**Kick-off: 315 kVA distribution transformer**

Our utility customers are replacing worn-out substations in small towns. They need a three-phase oil-immersed distribution transformer that stands outdoors in a fenced compound. We plan 600 a year. Factory cost must stay under €7,000.

**Electrical**
- 315 kVA continuous, 10 kV to 400/231 V, 50 Hz, connection Dyn11.
- Ratio adjustable by ±5% in steps of 2.5%, supply off, without opening the tank. A setting left between steps must be noticed.
- Impedance 4%, within a tenth.
- At most 500 W lost at no load and 3,100 W more at full load.
- 10 kV side: 75 kV impulse and 35 kV for one minute.
- Survives a short circuit at any 400 V terminals for 2 s.

**Site**
- Air from -25 to +40 °C. Top oil at most 60 K above the air at full load. No auxiliary supply.
- Yearly visits only, to read oil level and temperature. No consumables.
- Oil can be sampled and drained in place, with at most 2 litres left behind.
- Pressure from an inner fault must be released without spraying people standing beside the unit.

**Size and handling**
- At most 1,300 long, 800 wide and 1,300 mm high over everything, and 1,200 kg filled.
- Lifted complete by crane. Core and windings must come out for repair.

**Fits existing sites**
- Four M16 foundation bolts on a 550 mm square.
- Cable lugs: M12 at 10 kV, M16 on the 400 V phases, M12 on the neutral (250 A), M12 for earth.
- Cables may pull 500 N sideways on a 10 kV terminal.

Processes and suppliers are open.

# The design

**What 315 kVA asks of iron and copper**

The 400 V side carries 315,000 / (1.73 × 400) = 455 A. The 10 kV line carries 18.2 A, which is 10.5 A in each delta winding. I choose 26 low-voltage turns, so each turn sees 231 / 26 = 8.9 V. With 236 cm² of net steel the flux is 8.9 / (4.44 × 50 × 0.0236) = 1.70 T. Grain-oriented sheet of 0.23 mm with mitred corners keeps the no-load loss near an estimated 450 W.

The high-voltage winding has 1,182 turns, of which 1,126 work on the middle tap: 1,126 / 26 = 43.3, the ratio of 10,000 to 231.

**Oblong limbs, to stay inside 1,300 mm**

A round limb of this section would be about 185 mm across. With 67 mm of winding and gaps on each side, three coils and the same end fins would make the unit about 1,325 mm long. I use limbs 130 mm wide and 204 mm deep instead. They stand at 276 mm centres, and the unit comes out at 1,160 mm.

Aluminium windings would be cheaper per kilogram but need about 1.65 times the section for the same loss. At the same coil height that adds some 145 mm of length, which uses up the allowance, and it lengthens the yokes too. Copper stays.

**Foil inside, wire outside**

The low-voltage coil is copper foil, 340 × 0.6 mm, one turn to a layer: 455 / 204 = 2.2 A/mm². Parallel strips would need transposing by hand. The high-voltage coil is flat enamelled wire, 3 × 1.8 mm, in twelve layers with an oil duct in the middle. Load loss is estimated at 2.8 kW.

The high-voltage wire ends 31 mm from the yokes and stands 30 mm from the fin walls. A pressboard barrier separates neighbouring phases. Four M12 tie rods at 5 kN each press the coils between steel channels, through wood blocks and grooved board plates. The sleeves on the rods are 6 mm short, so the force still reaches the coils after they shrink in drying.

**Getting 3.3 kW out without a fan**

A plain tank at the brief's limits, 1,300 × 800 mm with walls 750 mm high, has 4.2 m² of wall and cover. That is 3,300 / 4.2 = 790 W/m², too hot for a 60 K rise, and it would hold over 600 litres of oil and break the mass limit. Bolted-on radiators would work, but their flanges and valves cost money.

I fold the walls themselves into hollow fins. There are 52 fins, 600 mm high and 135 mm deep: 52 × 2 × 0.6 × 0.135 = 8.4 m², before flat walls and cover. All four walls come from one 1 mm steel coil with one fold pattern, and the front and rear walls are the same piece. The cost target decides this.

**Letting the oil swell**

From a dead unit at -25 °C to full load on a 40 °C day (mean oil about 88 °C), 172 litres grow by 172 × 0.00075 × 113 = 14.6 litres. An expansion vessel open to the air needs a drying breather, which is a consumable. So the tank is completely full and sealed, and the fins flex. I estimate 30 litres per bar.

Sealed at 45 °C, the oil reaches about +18 kPa at full load and -29 kPa in frost. Fins 185 mm deep would still fit the 800 mm width, but at the 35 kPa of an inner fault the stress in a flat goes with the square of its depth, so it would be 1.9 times higher.

A relief valve lifts at 25 kPa: its 24 mm seal circle has 452 mm², so the spring holds 11 N. It is wide open at 32 kPa, and a hood turns the discharge down onto the valve's own flange. The tank must stay tight at 35 kPa. The valve tops a float gauge and doubles as the filler plug.

**Changing taps from outside**

Links on a board under oil would mean opening the tank. Instead, a moulded tap changer hangs from the cover. Each phase has six contacts, 16° apart, and a sprung roller bridges two of them, which gives five positions.

The handle must be lifted 4 mm to turn. Two 3 mm dowels lock it, 3.5 mm deep. If it rests between taps its wings stand higher, and the cover cap's inner skirt, only 0.5 mm above the seated wings, cannot go home.

**Terminals through the cover**

A 455 A conductor alone in a steel ring heats the ring. A whole cover in stainless steel would cure this at a price. A 446 × 80 mm stainless insert round the four low-voltage bushings does the same job, so the rest of the 6 mm cover stays mild steel.

The high-voltage studs are brass M12 in shedded porcelain. Bare live metal begins 199 mm above the cover, 144 mm above the earthed clamp studs. The 500 N cable pull bends the porcelain neck at 500 × 40 / 3,750 = 5.3 MPa.

**Lifting and draining**

Four hooks under the rim each take 1,088 × 9.81 / 4 = 2.7 kN in an even lift. Four slings are seldom equally long, so any two diagonal hooks can carry the whole mass, 5.3 kN each. With slings 30° from upright, their 20 mm plate then bends at 5,340 × 45 / 4,560 = 53 MPa upward and 2,530 × 45 / 2,470 = 46 MPa sideways, 99 MPa in all.

The hooks hold a 16 mm wire rope 296 mm from the tank's middle. At 30° it has leaned in 19 mm by the cover's top edge, and clears the skirt by 296 - 19 - 8 - 262 = 7 mm. It passes some 95 mm over the 10 kV studs. Slings at least 1.1 m long stand steeper than that.

Core and coils hang from the cover on four M16 rods, so two lugs on the cover lift them out together. The drain's inner elbow ends 4 mm above the floor.

**Made from stock at 600 a year**

The volume does not justify large press tools. The tank frame is sawn angle, channel and bar with laser-cut and folded plate, all welded. The cover's four skirts are open at the corners, so that they can be folded. Bosses and valve parts are turned. Thin board is die-cut, thick board and wood are sawn or routed, and porcelain is pressed or turned before firing. Only the tap changer's base, rotor, plungers and cap, the float and the level marker are moulded.

Fasteners, O-rings, dowels, clips, the pull ring, the fibre sealing ring, the drain elbow and the dial thermometer are bought.

**Order of assembly**

1. Weld, leak-test and paint the tank and cover. Screw in the bare drain valve body, then fit its stem and caps.
2. Stack the lower yoke and limbs, clamp them, and lower plates and coils over the limbs.
3. Set the tie rods, close the upper yoke, fit the upper clamps and draw them down, then braze on the star bar and the low-voltage links.
4. Fit bushings and tap changer to the cover, hang the core from it and connect the high-voltage leads.
5. Dry, retighten, lower into the tank and bolt down with 34 M10 bolts. A 6 mm strip stops the 8 mm gasket at 25% squeeze.
6. Fit the gauge, fill under vacuum, top up and screw on the relief valve and the dial thermometer.

**Check against the brief**

- Size: met, 1,160 × 700 × 1,160 mm. Mass: not shown. The estimate of 1,088 kg is only 9% under 1,200, so the first unit is to be weighed.
- Ratio and five taps: met, with 28 / 1,126 = 2.5% a step. Connection: met, as the delta runs A-B, B-C, C-A. A half-set tap stops the cap 3.5 - 0.5 = 3 mm short: met.
- Impedance: to be tested. The estimate of 3.7% is near the lower limit of 3.6%. If it tests lower, the gap between the windings must grow.
- Losses: to be tested. Estimates are 450 W and 2,800 W.
- Top-oil rise: to be tested. The estimate of 58 K leaves little margin; if it fails, the fins must be taller.
- Cold to -25 °C: to be tested. The fins' worst fold is estimated at 235 MPa, right at yield, so its stress and fatigue life are to be worked out first, and may call for stronger strip.
- 75 kV and 35 kV: to be tested.
- Short circuit for 2 s: to be tested. At the lowest impedance, 455 / 0.036 = 12.6 kA, all four studs see 12,600 / 157 = 80 A/mm², which heats copper by some 85 K in 2 s. An M12 neutral stud would see 12,600 / 84 = 150 A/mm² and heat about 3.5 times as fast, so a fault to neutral would have to be cleared in about 1 s. The neutral therefore has the phases' bushing and M16 stud, and its M12 end only clamps the cable lug down on the M16 nut. The heating of that joint and the winding forces are to be tested.
- No auxiliary supply, yearly visits without consumables: met by natural cooling, sealed oil, a float gauge and a dial thermometer. The thermometer's pocket is 0.3 m from a bare 10 kV stud, too near for a visitor's hand, so the thermometer stays in it and is read from outside the fence. Its dial is 100 mm across: 10 K turn the 40 mm pointer by 18°, which moves the tip 13 mm, and at 5 m the eye can tell 1.5 mm. Whether the float gauge's small windows can be read from there too is to be tried; if not, they must be larger.
- Sampling and draining: met, with a pump or a hose led below the tank's floor. On a level base 864 × 404 × 4 mm = 1.4 litres of free oil stay behind, of 2 allowed. Samples are taken while the oil is warm, as a cold tank would draw in air.
- Fault pressure: open. The flange lies 2 mm under the hood's rim and can throw oil sideways at people, so the hood must be wider and reach down past it. The valve's flow is to be worked out against a fault's gas, then tested. The fins may take a permanent set, and a long overload can lift the valve.
- Lifting and core removal: laid out, but not yet shown. The hooks' 99 MPa is well under the steel's yield of 235, but their welds and the cover's lugs and ribs are to be worked out before the proof lifts, one of them on two diagonal hooks. Shorter hooks would bend the slings round the cover's skirt, where a forgotten edge guard can mean a cut sling; these reach past it. The lifting instructions ask for wire-rope slings at least 1.1 m long, which clear both the skirt and the 10 kV bushings.
- Foundation and lugs: met, with 18 mm holes 550 mm apart both ways, M16 phase studs and M12 for the rest. The neutral carries 250 A at 1.6 A/mm², not the full phase current.
- Cable pull: met in the porcelain, 5.3 MPa of some 50. Not shown in the brass stud's thread: 500 × 19 / 94 = 101 MPa, plus the nut's preload, is near the 125 MPa at which brass softened by brazing yields, so preload and temper are to be worked out. Tightness under the pull is to be tested.
- Cost: not costed; it must be, against €7,000, before release. The common fin fold, stock sections and small stainless insert serve it.

The terminals are bare, so the unit relies on the compound's fence. Nobody goes inside it, even to take a sample, before the 10 kV and the 400 V side are both switched off and locked, or touches the unit before its terminals are proved dead and earthed.

design.py (build123d, millimetres) builds the pieces and their assembly, and ends with product, the parts list, where each made piece names the folder of its shop programs. Its other words: bodies: what moves as one, the first standing still; joins: how the copies of a body hold; joints: a tree, each at 0 in the pose drawn; after: joints that move first; holds_by: the pair that keeps a setting, or hand, or load; stops: copies that meet at the end of a range; followers: pushed along until they touch; springs: their two ends; order: each copy with the way it comes from, and how far; show: about six seconds of the product at work; stands: false if it is held, hung or bolted down; mounted: what a wall, door or bench holds; comes_out: pulls right out; in_place: wound, tied or threaded where it sits; yearly: how many are made in a year; spec: the ratings, loads, sizes and flows of such a product; tools: tool points with their payload; harnesses: wires and cables with their ends, holds and runs, cut to length; fills: oil, gas, sand, potting or vacuum in a vessel, not drawn. Part 1 of 5:

FILE: design.py
"""Sealed three-phase oil-immersed distribution transformer, 315 kVA, 10/0.4 kV, Dyn11, in a corrugated tank."""
from math import copysign, cos, radians, sin, sqrt, tan

from build123d import *


# Base and tank; heights are from the floor
CHANNEL_H, CHANNEL_W, CHANNEL_T = 80, 43, 5
BASE_L, BASE_WEB_X = 610, 250
BASE_CENTRES, BASE_HOLE = 550, 18
TANK_L, TANK_W, TANK_T = 876, 416, 6
TRAY_H, TRAY_BEND = 80, 6
POST_LEG, POST_T = 30, 4
BAND_H = 60
RIM_W, RIM_T, RIM_Z = 50, 8, 820
FLOOR_Z = CHANNEL_H + TANK_T
TRAY_TOP = CHANNEL_H + TRAY_H
BAND_Z = RIM_Z - BAND_H
RIM_TOP = RIM_Z + RIM_T
INNER_L, INNER_W = TANK_L - 2 * TANK_T, TANK_W - 2 * TANK_T
STOP_W, STOP_T, STOP_OFFSET = 25, 6, 21  # flat bar under the cover bolts, which limits the gasket's squeeze
GASKET_W, GASKET_T, GASKET_OFFSET = 14, 8, 2
HOOK_X, HOOK_T, HOOK_REACH, HOOK_DROP = 428, 20, 136, 62  # in line with the end bands
HOOK_ROOT, HOOK_SEAT, HOOK_SHOULDER, HOOK_THROAT, HOOK_MOUTH = 47, 38, 10, 31, (80, 106)
LOCATOR_D, LOCATOR_H, LOCATOR_Y, LOCATOR_HOLE, LOCATOR_SINK = 16, 30, 170, 18, 28
EARTH_X, EARTH_BOSS_D, EARTH_BOSS_L, EARTH_THREAD, EARTH_BOLT_L = -365, 30, 25, 12, 25  # on the rear

# Corrugated walls, all folded from one coil. The full tank breathes 30 litres a bar, and its fins are elastic from -29 to +20 kPa at the gauge:
# 14.7 litres, 8.5% of the oil
FIN_SHEET, FIN_GAP, FIN_DEPTH, FIN_PITCH = 1, 6, 135, 45
FIN_Z, FIN_H, FIN_RIM, FIN_NOSE = 160, 600, 12, 3
LONG_FINS, LONG_MARGIN = 18, 35  # the rear wall is like the front one
END_FINS, END_MARGIN = 8, 30
FIN_TIP = FIN_SHEET + FIN_DEPTH
FIN_ROD_D, FIN_ROD_OVER = 6, 4

# Rating plate
BRACKET_L, BRACKET_H, BRACKET_T = 160, 108, 1.5
PLATE_L, PLATE_H, PLATE_T = 150, 102, 1.5
PLATE_X, PLATE_Z = FIN_PITCH / 2, 601
RIVET_D, RIVET_HOLE, RIVET_SPAN = 3, 3.3, (138, 90)

# Cover
COVER_L, COVER_W, COVER_T = 985, 524, 6
SKIRT_H, COVER_BEND, CORNER_NOTCH = 26, 7.5, 17
COVER_Z = RIM_TOP + STOP_T + COVER_T
BOLTS_X, BOLT_PITCH_X, BOLTS_Y, BOLT_PITCH_Y = 12, 85, 7, 79
BOLT_HOLE, COVER_BOLT_L = 12, 40
COVER_STRAP_REACH, COVER_STRAP_DROP = 36, 28
COVER_STRAP_RISER = 16
BOLT_X, BOLT_Y = (BOLTS_X - 1) * BOLT_PITCH_X / 2, (BOLTS_Y - 1) * BOLT_PITCH_Y / 2
LUG_X, LUG_W, LUG_H, LUG_T, LUG_CORNER = 389, 60, 61, 10, 20
LUG_EYE, LUG_EYE_Z = 28, 32
INSERT_W = 80  # non-magnetic plate round the LV bushings
HANGER_X, HANGER_L, HANGER_GRIP = 400, 145, 24
RIB_H, RIB_T = 30, 12
HANGER_BOSS_D, HANGER_BOSS_L, HANGER_THREAD = 30, 30, 16
POCKET_AT, POCKET_D, POCKET_BORE, POCKET_THREAD = (345, -150), 22, 14, 20
POCKET_H, POCKET_NOSE = 21, 14
POCKET_DEPTH, POCKET_FLOOR = 110, 8
CAP_ROOF = 3
DIAL_NUT_AF, DIAL_NUT_H, DIAL_STEM_D, DIAL_STEM_L = 27, 21, 10, 116
DIAL_D, DIAL_T, DIAL_Z, DIAL_RIM, DIAL_SINK = 100, 35, 76, 4, 2

# Rubber seals, free and squeezed
THIN_SEAL, THIN_SET = 4, 3
FOOT_SEAL, FOOT_SET = 6, 4.5
ROD_SEAL, ROD_SET = 8, 6
ROD_SEAL_D, SEAL_FLARE, CAP_GAP = {12: 22, 16: 28}, 2.5, 1.5
CUSHION_T = 2  # pads between porcelain and metal

# HV bushings, 12 kV 250 A: M12 stem, tank hole 74 and stud circle 123 of EN 50180, but three M10 studs where that has four;
# heights are from the cover's top
HV_PITCH, HV_Y, HV_HOLE, HV_STEM = 245, 140, 74, 12
HV_TAIL_D, HV_TAIL_L, HV_BORE, HV_SHOULDER_Z, SHED_DRIP = 70, 40, 32, 150, 3
HV_FLANGE_D, HV_FLANGE_Z, HV_TRUNK_D = 96, 26, 61
SHEDS, SHED_D, SHED_Z, SHED_PITCH, SHED_EDGE, SHED_RISE = 3, 112, 78, 38, 8, 10
HV_NECK_D, HV_NECK_Z, HV_HEAD_Z = 34, 174, 184
HV_CAP_D, HV_CAP_Z, HV_CAP_TOP, HV_CAP_ROUND = 52, 178, 199, 9
HV_ROD_TOP, HV_ROD_END, SPARE_THREAD = 243, -77, 4
HV_COLLAR_AF, HV_COLLAR_H, HV_KEY_AF, HV_KEY_H = 24, 8, 25, 12
HV_SPACER_W, HV_SPACER_CORNER, HV_SPACER_T, HV_SPACER_Z = 25, 5, 3, -35
HV_LUG_Z, HV_LUG_T, HV_LUG_D, HV_LUG_W, HV_LUG_REACH = -58, 2, 24, 14, 32
HV_COLLAR_Z = HV_SHOULDER_Z - CUSHION_T - HV_COLLAR_H
CLAW_CIRCLE, CLAW_ANGLES, CLAW_STUD_L, CLAW_HOLE = 123, range(38, 360, 120), 55, 11
CLAW_NOSE_R, CLAW_BODY_R, CLAW_HEEL_R, CLAW_H, CLAW_W, CLAW_THROAT = 40, 60, 82, 38, 22, 9
CLAW_HEEL_L, CLAW_LEAN = 8, 6
CLAW_BELLY_Z, WELD_COLLAR_D, WELD_COLLAR_H, WELD_SHANK_D, WELD_SHANK_L = 3.5, 11.5, 3, 7.9, 5

# LV bushings, phases and neutral alike, for tank hole 1/630 (45), with copper stems M16 at 2.9 A/mm2; heights are from the cover's top
LV_PITCH, LV_Y = 122, -148
NEUTRAL_X = 2 * LV_PITCH
PHASE = {"stem": 16, "hole": 45, "spigot": 43, "foot": 72, "waist": 44, "head": 30, "cap": 44, "cap_top": 78, "rod_top": 138, "collar": 32}
NEUTRAL_END = 12  # the neutral's stem ends in M12, which only clamps the cable's lug
LV_FOOT_Z, LV_WAIST_Z, LV_SHED_Z, LV_SHED_EDGE, LV_NECK_Z, LV_CAP_Z, LV_HEAD_Z = 18, 28, 34, 5, 46, 53, 58
LV_SPIGOT_L, LV_INNER_H, LV_ROD_END, LV_SHED_DRIP = 10, 26, -70, 1.5
LV_COLLAR_H, LV_KEY_DEPTH, LV_KEY_PLAY = 12, 9, 1
LV_INNER_Z = -COVER_T - CUSHION_T - LV_INNER_H
LV_COLLAR_Z = LV_INNER_Z + LV_KEY_DEPTH - CUSHION_T - LV_COLLAR_H

# Oil gauge; heights are from the cover's top
GAUGE_AT, GAUGE_TURN = (-365, -150), -110
SOCKET_D, SOCKET_H, GAUGE_THREAD = 58, 16, 42
GAUGE_COLLAR_D, GAUGE_COLLAR_TOP = 60, 37
GAUGE_TIP_Z = 4
TUBE_D, TUBE_BORE, TUBE_Z, TUBE_TOP = 42, 32, 31, 274
WINDOWS, WINDOW_W, WINDOW_H, WINDOW_Z = 3, 21, 25, 205
LINER_BORE, GUIDE_Z, GUIDE_T, GUIDE_HUB_D, GUIDE_HUB_L = 34.4, 152, 8, 10, 20
GUIDE_PORTS, GUIDE_PORT_D, GUIDE_PORT_R, GUIDE_BORE = 6, 8, 10, 3.3
GUIDE_SEAT_D, GUIDE_SEAT_L, GUIDE_PRESS = 34, 6, 0.08
GLASS_D, GLASS_WALL, GLASS_NUT_T, GLASS_NUT_AF = 34, 2.8, 10, 19.2  # the nut takes a 19 key
FLOAT_D, FLOAT_H, FLOAT_ROD_D, FLOAT_ROD_GRIP, FLOAT_TRAVEL = 26, 80, 3, 20, 30
MARKER_D, MARKER_H = 24, 30
MARKER_WALL, MARKER_HUB_D, MARKER_HUB_L, MARKER_PORTS, MARKER_PORT_D, MARKER_PORT_R = 1.5, 6, 8, 4, 5, 7
GLASS_Z = GUIDE_Z + GUIDE_T + THIN_SET
FLOAT_TOP = GUIDE_Z - GUIDE_HUB_L
MARKER_Z = GUIDE_Z + GUIDE_T + FLOAT_TRAVEL

# Relief valve, which lifts at 25 kPa, 7 over the pressure at full load on a 40 C day, and is wide open at 32; it is also the filler plug.
# Heights are from the top of the gauge tube
RELIEF_THREAD, RELIEF_SPIGOT = 38, 12
RELIEF_AF, RELIEF_FLANGE_D, RELIEF_FLANGE_H = 46, 50, 14
RELIEF_BARREL_D, RELIEF_H, RELIEF_BORE, RELIEF_CHAMBER = 40, 42, 22, 30
RELIEF_FLOOR, RELIEF_SEAT_T, RELIEF_VENTS, RELIEF_VENT_D, RELIEF_VENT_Z = 6, 3, 6, 7, 19.5
DISC_D, DISC_Z, DISC_T, DISC_STEM_D, DISC_PIN_D, DISC_LIFT = 26, 8.5, 3.5, 10, 6, 4
BEAD_D, BEAD_W, BEAD_H = 24, 0.4, 0.8
RETAINER_THREAD, RETAINER_Z, RETAINER_T, SPANNER_HOLE, SPANNER_R = 33, 24, 8, 4, 12
PULL_RING_D, PULL_RING_W, PULL_RING_T, PULL_RING_X, PULL_HOLE, PULL_Z = 15, 1.3, 2, 6.5, 3, 34
RELIEF_SPRING = {"wire": 0.9, "outer": 12.5, "active_coils": 4.5, "free_length": 25.5, "fitted_length": RETAINER_Z - DISC_Z - DISC_T}
HOOD_D, HOOD_BORE, HOOD_Z, HOOD_THREAD_Z, HOOD_TOP = 52, 46, 16, 32, 45
FLUTES, FLUTE_D, FLUTE_R, FLUTE_Z = 12, 10, 30, 22
GLASS_NUT_Z = TUBE_TOP - RELIEF_SPIGOT - THIN_SET - GLASS_NUT_T  # from the cover's top

# Drain and sampling valve, an angle valve DN15 that lies along the tank; lengths are from the outlet end of its hexagon
DRAIN_X, DRAIN_Z = 348, 118
DRAIN_BOSS_D, DRAIN_BOSS_L, DRAIN_THREAD, DRAIN_THREAD_L, DRAIN_RING_D, DRAIN_RING_T = 34, 14, 24, 14, 29, 2
INLET_L, INLET_COLLAR_L, INLET_LAND_L, INLET_NECK_D, INLET_SPIGOT_D, INLET_SPIGOT_L = 10, 3, 1.5, 21, 18, 4
DRAIN_AF, DRAIN_HEX_L, SPOUT_THREAD, SPOUT_L = 32, 23, 22, 13
DRAIN_BORE, VALVE_SEAT_Z, DRAIN_CHAMBER_D, DRAIN_PORT_Z, DRAIN_TAP_Z, DRAIN_TAP_ROOM = 15, 3, 18, 11.5, 28, 2.5
STEM_PLAY, STEM_CONE, STEM_THREAD, STEM_THREAD_Z, STEM_SHOULDER_Z, STEM_LIFT = 0.1, 2, 20, 29, 37, 12
STEM_SHANK_D, STEM_AF, STEM_HEX_L = 14, 10, 7
STEM_SEAL_Z, STEM_SEAL_BORE, STEM_SEAL_GROOVE_D = 22.2, 17.5, 20.8
DRAIN_NOSE_THREAD, SPOUT_CONE_D, CAP_SEAL_T = 26, 17, 3
BONNET_D, BONNET_FLANGE_T = 42, 9
BONNET_THREAD, BONNET_THREAD_L, BONNET_BARREL_D, BONNET_AF, BONNET_HOLE = 36, 12, 33, 30, 14.5
ELBOW_D, ELBOW_WALL, ELBOW_R, TRAY_HOLE = 21.3, 2, 28, 17
DRAIN_CAP_D, DRAIN_CAP_L, SPOUT_CAP_D, SPOUT_CAP_L = 41, 32, 26, 18.5
DRAIN_SEAT, DRAIN_NOSE = DRAIN_BOSS_L + DRAIN_RING_T, STEM_SHOULDER_Z + STEM_LIFT
DRAIN_CAP_Z, BONNET_END = DRAIN_HEX_L + BONNET_FLANGE_T, DRAIN_NOSE + CAP_ROOF
BONNET_BARREL_Z, STEM_END = DRAIN_CAP_Z + BONNET_THREAD_L, BONNET_END + STEM_HEX_L

# Off-circuit tap changer; heights are from the cover's top
TAP_AT, TAP_PHASE_ANGLES = (95, 0), (210, 90, 330)
TAP_STEP, TAP_CONTACTS = 16, 6
TAP_SWING = TAP_STEP * (TAP_CONTACTS - 2) / 2
DRAFT = 1
NECK_THREAD, NECK_TOP, NECK_END = 36, 24, -18
SPIGOT_D, SPIGOT_FLAT, SPIGOT_TOP, SPIGOT_PLAY = 42, 19, -1, 0.3
DOG_W, DOG_H, DOG_GAP, DOG_D, DOG_PLAY = 14, 5, 20, 33, 0.3
TAP_GASKET_D, TAP_RECESS_D = 52, 56
BELL_TOP_D, BELL_MOUTH_D, BELL_WALL, BELL_VENT_D, BELL_VENT_Z = 63, 76, 5, 5, -21
TAP_FLANGE_D, TAP_FLANGE_Z, TAP_FLANGE_T = 120, -58, 8
CONTACT_R, CONTACT_D, CONTACT_L, CONTACT_THREAD, CONTACT_STUD_L = 50, 8, 20, 5, 21
CONTACT_HOLE, LUG_PALM = 5.1, 1
ROLLER_D, ROLLER_H, ROLLER_Z, ROLLER_PLAY, ROLLER_CHAMFER = 16, 12, -70, 0.2, 1.5
ROLLER_R = CONTACT_R * cos(radians(TAP_STEP / 2)) - sqrt(((ROLLER_D + CONTACT_D) / 2) ** 2 - (CONTACT_R * sin(radians(TAP_STEP / 2))) ** 2)
PLUNGER_W, PLUNGER_HEAD, PLUNGER_STEM_D, PLUNGER_TRAVEL = 11.5, 10, 7, 2.5
CRADLE_R, CRADLE_DEPTH = 9, 1.5
CONTACT_SPRING = {"wire": 1.1, "outer": 10, "active_coils": 3.5, "free_length": 15.5, "fitted_length": 11}  # 23 N
SPRING_SEAT_R = ROLLER_R - ROLLER_D / 2 - PLUNGER_HEAD - CONTACT_SPRING["fitted_length"]
ROTOR_D, ROTOR_WEB, ROTOR_ARM_W, ROTOR_HUB_D, ROTOR_COVE = 88, 4, 26, 24, 2
ROTOR_Z = ROLLER_Z - ROLLER_H / 2 - ROLLER_PLAY
LID_T, LID_SCREW_R, LID_BOSS_D, LID_SCREW_L = 3, 32, 9, 13
TAPPING_D, TAPPING_PILOT, TAPPING_DEPTH, TAPPING_HOLE = 2.9, 2.3, 12, 3.2
SPINDLE_D, SPINDLE_PLAY, SPINDLE_END, SPINDLE_TOP = 12, 0.1, -37, 66
GROOVE_D, O_RING_CORD, O_RING_GROOVE, O_RING_Z = 9, 1.8, 2.4, (0, 12)
CLIP_D, CLIP_T = 18.5, 1.1
CROSS_PIN_D, CROSS_PIN_L, CROSS_PIN_Z = 3, 20, -29
DOWEL_D, DOWEL_HOLE, DRIVE_PIN_L, DRIVE_PIN_Z = 3, 2.98, 20, 42.5  # reamed for a press fit
GLAND_AF, GLAND_H, CAP_THREAD, CAP_THREAD_L = 50, 14, 45, 11
INDEX_D, INDEX_T, INDEX_R, INDEX_SCREW_R, INDEX_SLOT = 41, 10, 15.5, 13, 4.5
INDEX_PIN_L, INDEX_PIN_OUT, INDEX_HOLE = 12, 3.5, 3.3
INDEX_BORE, INDEX_SCREW_L, INDEX_SINK_D, INDEX_SINK = 12.1, 13, 6, 3
END_STOP_H, END_STOP_BORE, END_STOP_GAP = 8, 28, 8
HANDLE_L, HANDLE_W, WING_H, HANDLE_HUB_D, HANDLE_AF, HANDLE_H, HANDLE_SLOT, HANDLE_LIFT = 38, 10, 9, 22, 18, 16, 10, 4
HANDLE_SLEEVE_D, HANDLE_SLOT_W, POINTER_L = 14.5, 3.2, 1.5
TICK_R, TICK_W, TICK_DEPTH = 18.5, 1, 0.3
INDEX_Z = GLAND_H + CAP_THREAD_L  # screwed down on the gland nut, the plate locks it, and earths handle and spindle
HANDLE_Z = INDEX_Z + INDEX_T
HANDLE_SPRING = {"wire": 0.9, "outer": 17, "active_coils": 3, "free_length": 22, "fitted_length": 11}
TOP_CLIP_Z = HANDLE_Z + HANDLE_H + HANDLE_SPRING["fitted_length"]
TAP_CAP_D, TAP_CAP_TOP, TAP_CAP_WALL, TAP_CAP_ROUND = 50, 73, 3.5, 14
CAP_SKIRT_BORE, CAP_SKIRT_T, CAP_SKIRT_GAP, CAP_COVE = 25, 1.4, 0.5, 6

# Core: six packets (width, whole stack) of 0.23 oriented steel, mitred at 45 degrees; 236 cm2 at 1.7 T lose 450 W
CORE_STEPS = ((130, 122), (125, 150), (115, 170), (100, 186), (80, 198), (60, 204))
LIMB_PITCH, WINDOW, LAMINATION = 276, 372, 0.23
CORE_W, CORE_STACK = CORE_STEPS[0][0], CORE_STEPS[-1][1]
LIMB_BANDS, LIMB_BAND_W, LIMB_BAND_T, LIMB_BAND_PITCH = 4, 25, 0.5, 105
FOOT_L, FOOT_W, FOOT_T, FOOT_THREAD, FOOT_BOLT_L, PAD_T = 380, 60, 12, 10, 20, 2
LOW_CLAMP_Z = FLOOR_Z + FOOT_T
LOW_YOKE_Z = LOW_CLAMP_Z + PAD_T + CORE_W / 2
YOKE_CENTRES = WINDOW + CORE_W
TOP_YOKE_Z = LOW_YOKE_Z + YOKE_CENTRES
CORE_Z = LOW_YOKE_Z + YOKE_CENTRES / 2

# Coils: rounded rectangles, whose corners' centres lie COIL_FLAT apart along the stack, and across it TUBE_FLAT inside
# the LV duct and END_FLAT outside it. So the LV build is 21 in the window, and 29 where all its turns pass between both bars
COIL_FLAT, TUBE_FLAT, END_FLAT, COIL_H, EDGE_STRIP_H, COLLAR_H = CORE_STEPS[0][1], 46, 30, 350, 5, 20
CORE_TUBE_R, LV_R, LV_PACK = 44.5, 46, 9  # the tube passes the limb's bands with 2 to spare all round
GAP_R, BARRIER_R, HV_R, COIL_R, GAP_BACKING = 75, 84.5, 86.5, 117, 1
DUCT, SIDE_DUCTS, STICK_W, STICK_ANGLES = 3, 3, 8, (0, 36, 72)
HV_DUCT_R, SIDE_DUCT_PITCH = (HV_R + COIL_R) / 2, COIL_FLAT / SIDE_DUCTS
LV_TURNS, LV_FOIL, LV_VOLTS, LV_AMPS, HZ = 26, 0.6, 231, 455, 50
HV_TURNS, HV_WIRE, HV_VOLTS, COIL_AMPS = 1182, (3, 1.8), 10500, 10.5  # the whole winding; 1126 turns take 10 kV on the middle tap
LIMB_STRIP_W = 40
LIMB_STRIP_T = COIL_FLAT / 2 + CORE_TUBE_R - CORE_STACK / 2 - LIMB_BAND_T
PACKING_T = TUBE_FLAT / 2 + CORE_TUBE_R - CORE_W / 2 - LIMB_BAND_T
COIL_BANDS, COIL_BAND_W, COIL_BAND_T, COIL_BAND_PITCH = 3, 40, 0.5, 125
COIL_Z = CORE_Z - COIL_H / 2
COIL_TOP = COIL_Z + COIL_H
FOIL_Z, FOIL_H, HV_WINDING_H = COIL_Z + EDGE_STRIP_H, COIL_H - 2 * EDGE_STRIP_H, COIL_H - 2 * COLLAR_H

# Clamping frame
CLAMP_L, LOW_CLAMP_H, LOW_CLAMP_W = 844, 100, 48
LINER_L, LINER_T = 696, 2
CLAMP_Y = CORE_STACK / 2 + LINER_T
FLANGE_HOLE_Y = 129
PRESS_T, PRESS_GROOVE_W, PRESS_GROOVE_H, PRESS_GROOVE_ANGLES = 10, 20, 4, (18, 54)
PRESS_GAP, PRESS_NOTCH_W, PRESS_NOTCH_Y = 50, 104, 138
BLOCK_W, BLOCK_X, BLOCK_Y = 40, 74, 126
BLOCK_H = COIL_Z - PRESS_T - LOW_CLAMP_Z - LOW_CLAMP_H
TOP_CLAMP_Z = COIL_TOP + PRESS_T + BLOCK_H
M8_HOLE, M10_HOLE, M12_HOLE, M16_HOLE = 9, 11, 13.5, 18
YOKE_STUD_X, YOKE_STUD_D, YOKE_STUD_L = 362, 16, 280  # tightened to 11 Nm
TIE_X, TIE_Y, TIE_D, TIE_L = LIMB_PITCH / 2, 132, 12, 500  # tightened to 12 Nm, 5 kN each, once the coils are dry
TIE_PAD_L, TIE_PAD_W, TIE_PAD_T = 75, 30, 12
LOW_PAD_Z, TOP_PAD_Z = LOW_CLAMP_Z + LOW_CLAMP_H, TOP_CLAMP_Z - TIE_PAD_T
SLEEVE_WALL, SLEEVE_PLAY = 3, 0.5
DRAW_UP = 6  # the sleeves are so much short of the clamps: the coils' stack shrinks up to 2 as it dries, and the yokes' sheets settle
PHASE_BARRIER_T, BARRIER_STRIP_W, BARRIER_STRIP_T = 3, 12, 3  # a pack of 9 between coils that are 11 apart
BARRIER_EDGE_GAP = 3  # to each yoke and tie sleeve
BARRIER_X = (END_FLAT + PHASE_BARRIER_T) / 2 + COIL_R + COIL_BAND_T + BARRIER_STRIP_T
STRAP_W, STRAP_T, STRAP_DEPTH, STRAP_BEND, STRAP_OVER, STRAP_BOLT_L = 20, 0.5, 30, 1, 12, 20
STRAP_Y = -(CORE_STEPS[3][1] + STRAP_T) / 2

# LV bars (bar end 40: hole 13.5 at 20 from the end), flexibles and cleats
BAR_W, BAR_T, BAR_SINK, LINK_BOLT_L = 40, 5, 0.5, 35
START_Y, FINISH_Y = -(COIL_FLAT + BAR_T) / 2 - LV_R, -(COIL_FLAT - BAR_T) / 2 - GAP_R + BAR_SINK
START_RISER_Y, FINISH_RISER_Y = -161, -178
START_STEP_Z, FINISH_STEP_Z = 619, 606
STAR_Z, STAR_LAP, LINK_Z, NEUTRAL_LINK_X = 670, 25, 745, 228
FLEXIBLE_REACH, FLEXIBLE_BEND, FLEXIBLE_FOIL = 50, 15, 0.2
TAB_X, PHASE_LINK_Y, NEUTRAL_LINK_Y = BAR_T / 2 - FLEXIBLE_REACH, FINISH_RISER_Y - BAR_T, START_RISER_Y - 2 * BAR_T
CLEAT_X, CLEAT_Z, CLEAT_L, CLEAT_H, CLEAT_BOLT_L = 175, 648, 670, 26, 55
CLEAT_BRACKET_W, CLEAT_BRACKET_T, CLEAT_CAP_T = 40, 5, 12
CLEAT_Y = CLAMP_Y + CHANNEL_W + CLEAT_BRACKET_T
SPACER_Y, CLEAT_FACE_Y = -START_RISER_Y + BAR_T / 2, -FINISH_RISER_Y - BAR_T / 2
BAR_NOTCH_W, BAR_WAY_W = BAR_W + 1, BAR_W + 3

# HV leads: the tail leaves the first layer, the head the last, and the taps the duct at the break between them
LEAD_D, TAP_LEAD_PITCH, END_LEAD_X, LEAD_WAY_W = 4.8, 9, 45, 8
TAIL_R, HEAD_R = HV_R + 3, COIL_R - 2
LEAD_Y, LEAD_NOTCH_W = CLEAT_FACE_Y + LEAD_D / 2, LEAD_D + 0.2
LEAD_LOW_Z, LEAD_HIGH_Z, LEAD_FAN_R = 741, 795, 88
BRIDGE_X, BRIDGE_T, BRIDGE_FOOT_H, BRIDGE_ARCH_H, BRIDGE_TOP_Y, BRIDGE_BOLT_L = 225, 20, 12, 24, -90, 30
RAIL_D, RAIL_L, RAIL_Y, RAIL_WALL = 12, 95, 44, 9
RAIL_Z = LEAD_HIGH_Z - (LEAD_D + RAIL_D) / 2
LUG_TURN, LUG_LAP, LUG_FORK, LEAD_CORE_D = 30, 4, 44, 2.8
DELTA_TUBE_D, DELTA_TUBE_BORE, DELTA_TUBE_L, DELTA_Y, DELTA_LOOP = 15, 8, 656, 165, 48
SADDLES, SADDLE_PITCH, SADDLE_T, SADDLE_W, SADDLE_H = 4, 180, 15, 20, 24
DELTA_Z = CLEAT_Z + (CLEAT_H + SADDLE_H) / 2

# Turned pieces: broken edges, a thread's lead-in by its pitch, and a fine thread's undercut (DIN 76, off the diameter)
EDGE, DRILL_POINT = 0.5, 118
DEBURR = 0.25  # ground by hand, before painting, on the open cut edges of pieces too large to tumble
COARSE_PITCH, FINE_PITCH = {5: 0.8, 10: 1.5, 12: 1.75, 16: 2}, 1.5
LEAD_IN = {0.8: 0.6, 1.5: 1.1, 1.75: 1.3, 2: 1.5}
UNDERCUT_W, STUD_UNDERCUT, NUT_UNDERCUT = 3, 2.3, 0.5

# Play of round seats that are brazed or glued
BRAZE_GAP, GLUE_GAP = 0.1, 0.1

# Standard fasteners by thread
ACROSS_FLATS = {5: 8, 8: 13, 10: 16, 12: 18, 16: 24}
HEAD_H = {8: 5.3, 10: 6.4, 12: 7.5}
NUT_H = {5: 4.7, 8: 6.8, 10: 8.4, 12: 10.8, 16: 14.8}
THIN_NUT_H = {12: 6, 16: 8}
WASHER_BORE = {5: 5.3, 8: 8.4, 10: 10.5, 12: 13, 16: 17}
WASHER_D = {8: 16, 10: 20, 12: 24, 16: 30}
WASHER_T = {8: 1.6, 10: 2, 12: 2.5, 16: 3}
SMALL_WASHER_D, SMALL_WASHER_T = {12: 20, 16: 28}, {12: 2, 16: 2.5}
LOCK_WASHER_BORE = {8: 8.1, 10: 10.2, 12: 12.2, 16: 16.2}
LOCK_WASHER_D = {8: 14.8, 10: 18.1, 12: 21.1, 16: 27.4}
LOCK_WASHER_T = {8: 2, 10: 2.2, 12: 2.5, 16: 3.5}
CONICAL_WASHER_D, CONICAL_WASHER_T = {5: 11, 12: 29}, {5: 1.2, 12: 3}
CONTACT_LUG_Z = TAP_FLANGE_T + NUT_H[5]
HV_SLEEVE_Z = HV_LUG_Z + HV_LUG_T + NUT_H[HV_STEM]
PALM_Z = LV_COLLAR_Z - BAR_T
NEUTRAL_SEAT_Z = PHASE["cap_top"] + SMALL_WASHER_T[16] + NUT_H[16]
NEUTRAL_SHOULDER_Z = NEUTRAL_SEAT_Z - EDGE

SIDES = (-1, 1)
PHASES = (-1, 0, 1)
ON_BASE = (Align.CENTER, Align.CENTER, Align.MIN)
ON_EDGE = (Align.CENTER, Align.MIN)
FROM_AXIS = (Align.MIN, Align.CENTER)
FROM_CORNER = (Align.MIN, Align.MIN)
COVER_BOLTS = [(-BOLT_X + i * BOLT_PITCH_X, -BOLT_Y + j * BOLT_PITCH_Y) for j in range(BOLTS_Y) for i in range(BOLTS_X)
               if i in (0, BOLTS_X - 1) or j in (0, BOLTS_Y - 1)]
STRAPPED_BOLTS = [COVER_BOLTS[0], COVER_BOLTS[BOLTS_X - 1]]
FOOT_HOLES, TIE_HOLES, HANGER_HOLES = ([(s * x, y, d) for s in SIDES] for x, y, d in (
    (LIMB_PITCH, FLANGE_HOLE_Y, M10_HOLE), (TIE_X, TIE_Y, M12_HOLE), (HANGER_X, FLANGE_HOLE_Y, M16_HOLE)))
TOP_HOLES = sorted(HANGER_HOLES + [(x, FLANGE_HOLE_Y, M8_HOLE) for x in (-BRIDGE_X, 0, BRIDGE_X)])
VENT_ANGLES = [(k + 0.5) * 360 / RELIEF_VENTS for k in range(RELIEF_VENTS)]
CONTACT_ANGLES = [a + (k - (TAP_CONTACTS - 1) / 2) * TAP_STEP for a in TAP_PHASE_ANGLES for k in range(TAP_CONTACTS)]
TAP_LEAD_XS = [(k - (TAP_CONTACTS - 1) / 2) * TAP_LEAD_PITCH for k in range(TAP_CONTACTS)]
TAP_ANGLES = [k * TAP_STEP - TAP_SWING for k in range(TAP_CONTACTS - 1)]
TICK_ANGLES = [180 + a for a in TAP_ANGLES]
INDEX_ANGLES = TAP_ANGLES + TICK_ANGLES
LID_SCREW_ANGLES = [a + 60 for a in TAP_PHASE_ANGLES]
SPINDLE_GROOVES = [(z - O_RING_GROOVE / 2, O_RING_GROOVE) for z in O_RING_Z] + [(z, CLIP_T + 0.05) for z in (NECK_TOP, TOP_CLIP_Z)]
LIMB_BAND_ZS = [CORE_Z + (k - (LIMB_BANDS - 1) / 2) * LIMB_BAND_PITCH for k in range(LIMB_BANDS)]
COIL_BAND_ZS = [CORE_Z + (k - (COIL_BANDS - 1) / 2) * COIL_BAND_PITCH for k in range(COIL_BANDS)]
SADDLE_XS = [(k - (SADDLES - 1) / 2) * SADDLE_PITCH for k in range(SADDLES)]
BAR_XS = [p * LIMB_PITCH for p in PHASES]
LINK_ENDS = [p * (LIMB_PITCH - LV_PITCH) + copysign(BAR_W / 2, p) for p in PHASES]
LEAD_NOTCH_XS = [limb + x for limb in BAR_XS for x in (-END_LEAD_X, *TAP_LEAD_XS, END_LEAD_X)]


# Sketches and features that many pieces share

def polar(r, angle):
    return r * cos(radians(angle)), r * sin(radians(angle))


def outline(*corners, plane=Plane.XZ):
    """A closed outline through (u, v), or (u, v, radius) where the corner is rounded."""
    with BuildSketch(plane) as sketch:
        with BuildLine():
            Polyline(*[corner[:2] for corner in corners], close=True)
        make_face()
        for u, v, radius in (corner for corner in corners if len(corner) == 3):
            fillet(sketch.vertices().sort_by_distance((u, v, 0))[0], radius)
    return sketch.sketch


def bent_strip(thickness, radius, *points, plane=Plane.YZ):
    """The edge view of a strip with square bends of that inside radius, from the corners of its middle line."""
    ways = [(Vector(b) - Vector(a)).normalized() for a, b in zip(points, points[1:])]
    flanks = {side: [] for side in SIDES}
    for point, before, after in zip(points, [Vector()] + ways, ways + [Vector()]):
        turn = round(before.cross(after).Z)
        for side in SIDES:
            corner = Vector(point) + Vector(0, 0, side * thickness / 2).cross(before + after)
            rounding = (radius if turn == side else radius + thickness,) if turn else ()
            flanks[side].append((corner.X, corner.Y, *rounding))
    return outline(*flanks[-1], *flanks[1][::-1], plane=plane)


def barrel(d, z0, z1, mode=Mode.ADD):
    """A round length on the z axis of the piece in hand."""
    with Locations((0, 0, min(z0, z1))):
        Cylinder(d / 2, abs(z1 - z0), align=ON_BASE, mode=mode)


def bore(d, z0, z1):
    barrel(d, z0, z1, Mode.SUBTRACT)


def blind_hole(d, floor, mouth):
    """Drilled from above, with the drill's point under its floor."""
    point_z = floor - d / 2 / tan(radians(DRILL_POINT / 2))
    revolve(outline((0, point_z), (d / 2, floor), (d / 2, mouth), (0, mouth)), Axis.Z, mode=Mode.SUBTRACT)


def rims(*places):
    """The round edges (d, z) about the z axis of the piece in hand."""
    return [edge for edge in edges().filter_by(GeomType.CIRCLE) for d, z in places
            if abs(edge.radius - d / 2) + (edge.arc_center - Vector(0, 0, z)).length < 0.01]


def stud(d, shoulder, tip):
    """A fine outside thread, undercut at its shoulder and led in at its tip."""
    neck = shoulder + copysign(UNDERCUT_W, tip - shoulder)
    barrel(d - STUD_UNDERCUT, shoulder, neck)
    barrel(d, neck, tip)
    chamfer(rims((d, tip)), LEAD_IN[FINE_PITCH])


def blind_thread(d, mouth, floor):
    """A fine inside thread that ends in an undercut."""
    bore(d, mouth, floor)
    bore(d + NUT_UNDERCUT, floor, floor + copysign(UNDERCUT_W, mouth - floor))
    chamfer(rims((d, mouth)), EDGE)


def hexagon(across_flats, z=0):
    with BuildSketch(Plane.XY.offset(z)) as sketch:
        RegularPolygon(across_flats / 2, 6, major_radius=False)
    return sketch.sketch


def chamfered_hexagon(across_flats, height):
    """A nut or head, as the first feature of the piece in hand, on z = 0."""
    flat = across_flats / 2
    corner = flat / cos(radians(30)) + 0.1
    drop = (corner - flat + 0.1) * tan(radians(30))
    extrude(hexagon(across_flats), height)
    revolve(outline((0, 0), (flat - 0.1, 0), (corner, drop), (corner, height - drop), (flat - 0.1, height), (0, height)), Axis.Z, mode=Mode.INTERSECT)


def channel(h, w):
    """A channel's section across x, its back on y = 0 and its lower flange on z = 0."""
    t = CHANNEL_T
    return outline((0, 0), (w, 0), (w, t), (t, t), (t, h - t), (w, h - t), (w, h), (0, h), plane=Plane.YZ)


def coil_ring(inner_r, outer_r, inner_flat=END_FLAT, outer_flat=END_FLAT):
    with BuildSketch() as sketch:
        RectangleRounded(outer_flat + 2 * outer_r, COIL_FLAT + 2 * outer_r, outer_r)
        RectangleRounded(inner_flat + 2 * inner_r, COIL_FLAT + 2 * inner_r, inner_r, mode=Mode.SUBTRACT)
    return sketch.sketch


def coil_rays(corner_angles, side_ys):
    """Places on the rectangle of a coil's centres, with x pointing outward through its corners and its sides."""
    half = [(y, 0) for y in side_ys] + [(s * COIL_FLAT / 2, s * a) for s in SIDES for a in corner_angles]
    return [Rot(Z=side) * Pos(END_FLAT / 2, y) * Rot(Z=a) for side in (0, 180) for y, a in sorted(half)]


def stick_rays():
    return coil_rays(STICK_ANGLES, [k * SIDE_DUCT_PITCH - COIL_FLAT / 2 for k in range(1, SIDE_DUCTS)])


def groove_rays():
    """One between each two rows of sticks, but for the front, where the press plate is open."""
    return [*coil_rays(PRESS_GROOVE_ANGLES, [(k + 0.5) * SIDE_DUCT_PITCH - COIL_FLAT / 2 for k in range(SIDE_DUCTS)]), Pos(0, COIL_FLAT / 2) * Rot(Z=90)]


def on_rear(x, r):
    """Where a coil's layer of that radius passes x at the rear."""
    return x, COIL_FLAT / 2 + sqrt(r ** 2 - max(abs(x) - END_FLAT / 2, 0) ** 2)


def ring(outer_d, inner_d, height):
    with BuildPart() as piece:
        barrel(outer_d, 0, height)
        bore(inner_d, 0, height)
    return piece.part


def sleeve(d, length):
    """A paper tube that slips over a rod."""
    return ring(d + 2 * SLEEVE_WALL, d + SLEEVE_PLAY, length)


def slab(length, width, height):
    with BuildPart() as piece:
        Box(length, width, height, align=ON_BASE)
    return piece.part


def rod(d, z0, z1, lead_in):
    with BuildPart() as piece:
        barrel(d, z0, z1)
        chamfer(piece.edges().filter_by(GeomType.CIRCLE), lead_in)
    return piece.part


def weld_boss(d, thread_d, height):
    """Threaded through, and welded on with z = 0."""
    with BuildPart() as boss:
        barrel(d, 0, height)
        bore(thread_d, 0, height)
        chamfer(rims((d, height), (thread_d, height)), EDGE)
    return boss.part


def coil_spring(spring):
    return ring(spring["outer"], spring["outer"] - 2 * spring["wire"], spring["fitted_length"])


# Tank

def make_base_channel():
    with BuildPart() as base:
        extrude(channel(CHANNEL_H, CHANNEL_W), BASE_L / 2, both=True)
        chamfer(base.faces().filter_by(Axis.X).edges(), DEBURR)
        with Locations(*[(s * BASE_CENTRES / 2, BASE_CENTRES / 2 - BASE_WEB_X) for s in SIDES]):
            bore(BASE_HOLE, 0, CHANNEL_T)  # M16 foundation bolts on 550 x 550
    return base.part


def make_tray():
    y, z = (TANK_W - TANK_T) / 2, TANK_T / 2
    with BuildPart() as tray:
        extrude(bent_strip(TANK_T, TRAY_BEND, (-y, TRAY_H), (-y, z), (y, z), (y, TRAY_H)), INNER_L / 2, both=True)
        with BuildSketch(Plane.XZ), Locations((DRAIN_X, DRAIN_Z - CHANNEL_H)):
            Circle(TRAY_HOLE / 2)
        extrude(amount=TANK_W, mode=Mode.SUBTRACT)
    return tray.part


def make_tray_end():
    """Its outer face is toward +x."""
    y, r = TANK_W / 2, TRAY_BEND + TANK_T
    with BuildPart() as end:
        extrude(outline((-y, 0, r), (y, 0, r), (y, TRAY_H), (-y, TRAY_H), plane=Plane.YZ), TANK_T / 2, both=True)
        chamfer(end.faces().sort_by(Axis.X)[-1].edges().sort_by(Axis.Z)[:-1], DEBURR)
    return end.part


def make_corner_post():
    leg, t = POST_LEG, POST_T
    with BuildPart() as post:
        extrude(outline((0, 0), (leg, 0), (leg, t), (t, t), (t, leg), (0, leg), plane=Plane.XY), BAND_Z - TRAY_TOP)
    return post.part


def make_long_band():
    return slab(INNER_L, TANK_T, BAND_H)


def make_end_band():
    return slab(TANK_T, TANK_W, BAND_H)


def bolted_bar(length, width, thickness, inner_y, holes, pitch, hole_y):
    """Flat bar along x with a row of the cover bolts' holes; the tank's inner face is y = 0."""
    with BuildPart() as bar:
        with BuildSketch():
            with Locations((0, inner_y)):
                Rectangle(length, width, align=ON_EDGE)
            with Locations((0, hole_y)), GridLocations(pitch, 0, holes, 1):
                Circle(BOLT_HOLE / 2, mode=Mode.SUBTRACT)
        extrude(amount=thickness)
    return bar.part


def long_bar(width, thickness, inner_y=0):
    return bolted_bar(INNER_L + 2 * (inner_y + width), width, thickness, inner_y, BOLTS_X, BOLT_PITCH_X, BOLT_Y - INNER_W / 2)


def end_bar(width, thickness, inner_y=0):
    return bolted_bar(INNER_W + 2 * inner_y, width, thickness, inner_y, BOLTS_Y - 2, BOLT_PITCH_Y, BOLT_X - INNER_L / 2)


def make_long_rim_bar():
    return long_bar(RIM_W, RIM_T)


def make_end_rim_bar():
    return end_bar(RIM_W, RIM_T)


def make_long_stop_strip():
    return long_bar(STOP_W, STOP_T, STOP_OFFSET)


def make_end_stop_strip():
    return end_bar(STOP_W, STOP_T, STOP_OFFSET)


def fin_span(count):
    return (count - 1) * FIN_PITCH + FIN_GAP + 2 * FIN_SHEET


def fin_wall(count, margin):
    """A corrugated wall, centred on x: hollow fins toward +y, open to the oil, their ends welded shut."""
    with BuildPart() as wall:
        with BuildSketch():
            Rectangle(fin_span(count) + 2 * margin, FIN_SHEET, align=ON_EDGE)
        extrude(amount=FIN_H + 2 * FIN_RIM)
        with BuildSketch(Plane.XY.offset(FIN_RIM)) as fins:
            with GridLocations(FIN_PITCH, 0, count, 1):
                Rectangle(FIN_GAP + 2 * FIN_SHEET, FIN_TIP, align=ON_EDGE)
            fillet(fins.vertices().group_by(Axis.Y)[-1], FIN_NOSE)
        extrude(amount=FIN_H)
        with BuildSketch(Plane.XY.offset(FIN_RIM + FIN_SHEET)) as oil_ways:
            with GridLocations(FIN_PITCH, 0, count, 1):
                Rectangle(FIN_GAP, FIN_DEPTH, align=ON_EDGE)
            fillet(oil_ways.vertices().group_by(Axis.Y)[-1], FIN_NOSE - FIN_SHEET)
        extrude(amount=FIN_H - 2 * FIN_SHEET, mode=Mode.SUBTRACT)
    return wall.part


def make_long_fin_wall():
    return fin_wall(LONG_FINS, LONG_MARGIN)


def make_end_fin_wall():
    return fin_wall(END_FINS, END_MARGIN)


def fin_rod(count):
    with BuildPart() as tie:
        Cylinder(FIN_ROD_D / 2, fin_span(count) + 2 * FIN_ROD_OVER, rotation=(0, 90, 0))
    return tie.part


def make_long_fin_rod():
    return fin_rod(LONG_FINS)


def make_end_fin_rod():
    return fin_rod(END_FINS)


def make_tank_hook():
    """Hangs in the corner between band (y = 0) and rim (z = 0); the sling enters from below, and rises clear of the cover's skirt."""
    near, far = HOOK_MOUTH
    with BuildPart() as hook:
        extrude(outline((0, 0), (0, -HOOK_ROOT), (near, -HOOK_ROOT, 4), (near, -HOOK_THROAT, 11), (far, -HOOK_THROAT, 11),
                        (far, -HOOK_DROP, 10), (HOOK_REACH, -HOOK_DROP, 14), (HOOK_REACH, -HOOK_SHOULDER, 22),
                        (HOOK_SEAT + HOOK_SHOULDER, -HOOK_SHOULDER, 6), (HOOK_SEAT, 0), plane=Plane.YZ), HOOK_T / 2, both=True)
    return hook.part


def make_locator():
    with BuildPart() as pin:
        revolve(outline((0, 0), (LOCATOR_D / 2, 0), (LOCATOR_D / 2, LOCATOR_H / 2), (LOCATOR_D / 4, LOCATOR_H), (0, LOCATOR_H)), Axis.Z)
    return pin.part


def make_earth_boss():
    return weld_boss(EARTH_BOSS_D, EARTH_THREAD, EARTH_BOSS_L)  # M12 for the site's earth lug


def riveted_plate(length, height, thickness):
    with BuildPart() as plate:
        with BuildSketch():
            RectangleRounded(length, height, 3)
            with GridLocations(*RIVET_SPAN, 2, 2):
                Circle(RIVET_HOLE / 2, mode=Mode.SUBTRACT)
        extrude(amount=thickness)
    return plate.part


def make_plate_bracket():
    return riveted_plate(BRACKET_L, BRACKET_H, BRACKET_T)


def make_rating_plate():
    return riveted_plate(PLATE_L, PLATE_H, PLATE_T)


def make_cover_gasket():
    length, width = INNER_L + 2 * GASKET_OFFSET, INNER_W + 2 * GASKET_OFFSET
    with BuildPart() as gasket:
        with BuildSketch():
            RectangleRounded(length + 2 * GASKET_W, width + 2 * GASKET_W, GASKET_W + 4)
            RectangleRounded(length, width, 4, mode=Mode.SUBTRACT)
        extrude(amount=GASKET_T)
    return gasket.part


# Drain and sampling valve

def make_drain_boss():
    """M24 x 1.5, faced for a DIN 7603 ring. It is tacked on with its valve screwed tight in it, so that the valve lies along the tank."""
    return weld_boss(DRAIN_BOSS_D, DRAIN_THREAD, DRAIN_BOSS_L)


def make_drain_inlet():
    """Brazed in the valve's side, it screws into the boss with 30 Nm; the sealing face lies on z = 0, and a land under it centres the fibre ring."""
    tip = INLET_L + INLET_SPIGOT_L
    with BuildPart() as inlet:
        barrel(DRAIN_RING_D, 0, INLET_COLLAR_L)
        barrel(INLET_NECK_D, INLET_COLLAR_L, INLET_L)
        barrel(INLET_SPIGOT_D, INLET_L, tip)
        chamfer(rims((DRAIN_RING_D, INLET_COLLAR_L), (INLET_SPIGOT_D, tip)), EDGE)
        barrel(DRAIN_THREAD, 0, -INLET_LAND_L)
        stud(DRAIN_THREAD, -INLET_LAND_L, -DRAIN_THREAD_L)
        bore(DRAIN_BORE, -DRAIN_THREAD_L, tip)
    return inlet.part


def make_drain_valve_body():
    """Along z come spout, seat, chamber with the inlet toward +y, O-ring and the stem's thread.
    The spout, M22 x 1.5 with a 60 degree cone, takes a hose union of DIN 3863."""
    with BuildPart() as body:
        chamfered_hexagon(DRAIN_AF, DRAIN_HEX_L)
        stud(SPOUT_THREAD, 0, -SPOUT_L)
        stud(DRAIN_NOSE_THREAD, DRAIN_HEX_L, DRAIN_NOSE)
        bore(DRAIN_BORE, -SPOUT_L, VALVE_SEAT_Z)
        revolve(outline((0, -SPOUT_L), (SPOUT_CONE_D / 2, -SPOUT_L), (0, SPOUT_CONE_D / 2 / tan(radians(30)) - SPOUT_L)), Axis.Z, mode=Mode.SUBTRACT)
        bore(DRAIN_CHAMBER_D, VALVE_SEAT_Z, DRAIN_NOSE)
        bore(STEM_SEAL_GROOVE_D, *[STEM_SEAL_Z + s * O_RING_GROOVE / 2 for s in SIDES])
        bore(STEM_THREAD - FINE_PITCH, DRAIN_TAP_Z - DRAIN_TAP_ROOM, DRAIN_NOSE)
        bore(STEM_THREAD, DRAIN_TAP_Z, DRAIN_NOSE)
        chamfer(rims((DRAIN_BORE, VALVE_SEAT_Z), (STEM_THREAD, DRAIN_NOSE)), EDGE)
        with Locations(Plane((0, DRAIN_AF / 2, DRAIN_PORT_Z), z_dir=(0, -1, 0))):
            bore(DRAIN_BORE, 0, DRAIN_AF / 2)
            bore(INLET_SPIGOT_D + BRAZE_GAP, 0, INLET_SPIGOT_L + EDGE)
    return body.part


def make_drain_valve_stem():
    """Its cone shuts the seat. A spanner backs it off past the inlet's middle, until after eight turns its shoulder meets the bonnet."""
    r, crest = (DRAIN_CHAMBER_D - STEM_PLAY) / 2, STEM_THREAD / 2
    cone_top = VALVE_SEAT_Z + r - DRAIN_BORE / 2 - EDGE
    with BuildPart() as stem:
        revolve(outline((0, cone_top - STEM_CONE), (r - STEM_CONE, cone_top - STEM_CONE), (r, cone_top), (r, STEM_THREAD_Z),
                        (crest, STEM_THREAD_Z + crest - r), (crest, STEM_SHOULDER_Z), (0, STEM_SHOULDER_Z)), Axis.Z)
        chamfer(rims((STEM_THREAD, STEM_SHOULDER_Z)), 2 * EDGE)
        barrel(STEM_SHANK_D, STEM_SHOULDER_Z, BONNET_END)
        extrude(hexagon(STEM_AF, BONNET_END), STEM_HEX_L)
    return stem.part


def make_drain_bonnet():
    """Screwed tight on the valve's nose with thread-locker, it keeps the stem from being wound out; the cap screws down on its flange."""
    with BuildPart() as bonnet:
        barrel(BONNET_D, DRAIN_HEX_L, DRAIN_CAP_Z)
        stud(BONNET_THREAD, DRAIN_CAP_Z, BONNET_BARREL_Z)
        barrel(BONNET_BARREL_D, BONNET_BARREL_Z, BONNET_END)
        chamfer(rims((BONNET_D, DRAIN_HEX_L), (BONNET_D, DRAIN_CAP_Z), (BONNET_BARREL_D, BONNET_END)), EDGE)
        blind_thread(DRAIN_NOSE_THREAD, DRAIN_HEX_L, DRAIN_NOSE)
        bore(BONNET_HOLE, DRAIN_NOSE, BONNET_END)
        with BuildSketch(Plane.XY.offset(BONNET_BARREL_Z)):  # two flats for a spanner
            Circle(BONNET_D / 2)
            Rectangle(BONNET_AF, 2 * BONNET_D, mode=Mode.SUBTRACT)
        extrude(amount=BONNET_END - BONNET_BARREL_Z, mode=Mode.SUBTRACT)
    return bonnet.part


def screw_cap(d, height, thread_d, rounding):
    with BuildPart() as cap:
        barrel(d, 0, height)
        fillet(rims((d, height)), rounding)
        chamfer(rims((d, 0)), EDGE)
        blind_thread(thread_d, 0, height - CAP_ROOF)
    return cap.part


def make_drain_cap():
    """Covers the stem against weather and meddling."""
    return screw_cap(DRAIN_CAP_D, DRAIN_CAP_L, BONNET_THREAD, 2)


def make_spout_cap():
    return screw_cap(SPOUT_CAP_D, SPOUT_CAP_L, SPOUT_THREAD, 2)


def make_drain_cap_seal():
    """Lies in the spout cap's roof, as a second seal behind the seat."""
    with BuildPart() as seal:
        barrel(SPOUT_THREAD, 0, CAP_SEAL_T)
    return seal.part

# Cover and what is welded to it; z = 0 is the cover's top

def insert_outline():
    with BuildSketch() as sketch, Locations((LV_PITCH / 2, LV_Y)):
        SlotCenterToCenter(3 * LV_PITCH, INSERT_W)
    return sketch.sketch


def spigot_outline(play=0):
    """Round with two flats, which keep the tap changer from turning in the cover."""
    with BuildSketch() as sketch:
        Circle(SPIGOT_D / 2 + play)
        Rectangle(2 * (SPIGOT_FLAT + play), 2 * SPIGOT_D, mode=Mode.INTERSECT)
    return sketch.sketch


def make_cover():
    """A plate with four skirts folded down over the rim, open at the corners."""
    z = -COVER_T / 2
    with BuildPart() as cover:
        for plane, across, along in ((Plane.YZ, COVER_W, COVER_L), (Plane.XZ, COVER_L, COVER_W)):
            u = (across - COVER_T) / 2
            extrude(bent_strip(COVER_T, COVER_BEND, (-u, -SKIRT_H), (-u, z), (u, z), (u, -SKIRT_H), plane=plane), along / 2 - CORNER_NOTCH, both=True)
        cut_faces = cover.faces().group_by(Axis.Z)[0] + cover.faces().filter_by(GeomType.PLANE).filter_by(lambda face: face.edges().filter_by(GeomType.CIRCLE))
        chamfer(set(cut_faces.edges()), DEBURR)
        with BuildSketch():
            with Locations(*COVER_BOLTS):
                Circle(BOLT_HOLE / 2)
            with Locations(*[(p * HV_PITCH, HV_Y) for p in PHASES]):
                Circle(HV_HOLE / 2)
            with Locations(TAP_AT):
                add(spigot_outline(SPIGOT_PLAY))
            with Locations(GAUGE_AT):
                Circle(GAUGE_THREAD / 2)
            with Locations(POCKET_AT):
                Circle((POCKET_D + 0.2) / 2)
        extrude(amount=-COVER_T, mode=Mode.SUBTRACT)
        extrude(insert_outline(), -COVER_T, mode=Mode.SUBTRACT)
    return cover.part


def make_cover_insert():
    """Stainless, welded in flush, so that no steel ring closes round one phase."""
    with BuildPart() as insert:
        extrude(insert_outline(), -COVER_T)
        with Locations(*[(p * LV_PITCH, LV_Y) for p in PHASES], (NEUTRAL_X, LV_Y)):
            bore(PHASE["hole"], -COVER_T, 0)  # tank hole 1/630
    return insert.part


def make_lifting_lug():
    x = LUG_W / 2
    with BuildPart() as lug:
        extrude(outline((-x, 0), (x, 0), (x, LUG_H, LUG_CORNER), (-x, LUG_H, LUG_CORNER)), LUG_T / 2, both=True)
        with Locations((0, 0, LUG_EYE_Z)):
            Cylinder(LUG_EYE / 2, LUG_T, rotation=(90, 0, 0), mode=Mode.SUBTRACT)
    return lug.part


def make_hanger_boss():
    return weld_boss(HANGER_BOSS_D, HANGER_THREAD, HANGER_BOSS_L)


def make_cover_rib():
    """Under a lifting lug, from one hanger boss to the other: it carries the active part when that is lifted."""
    return slab(RIB_T, 2 * FLANGE_HOLE_Y - HANGER_BOSS_D, RIB_H)
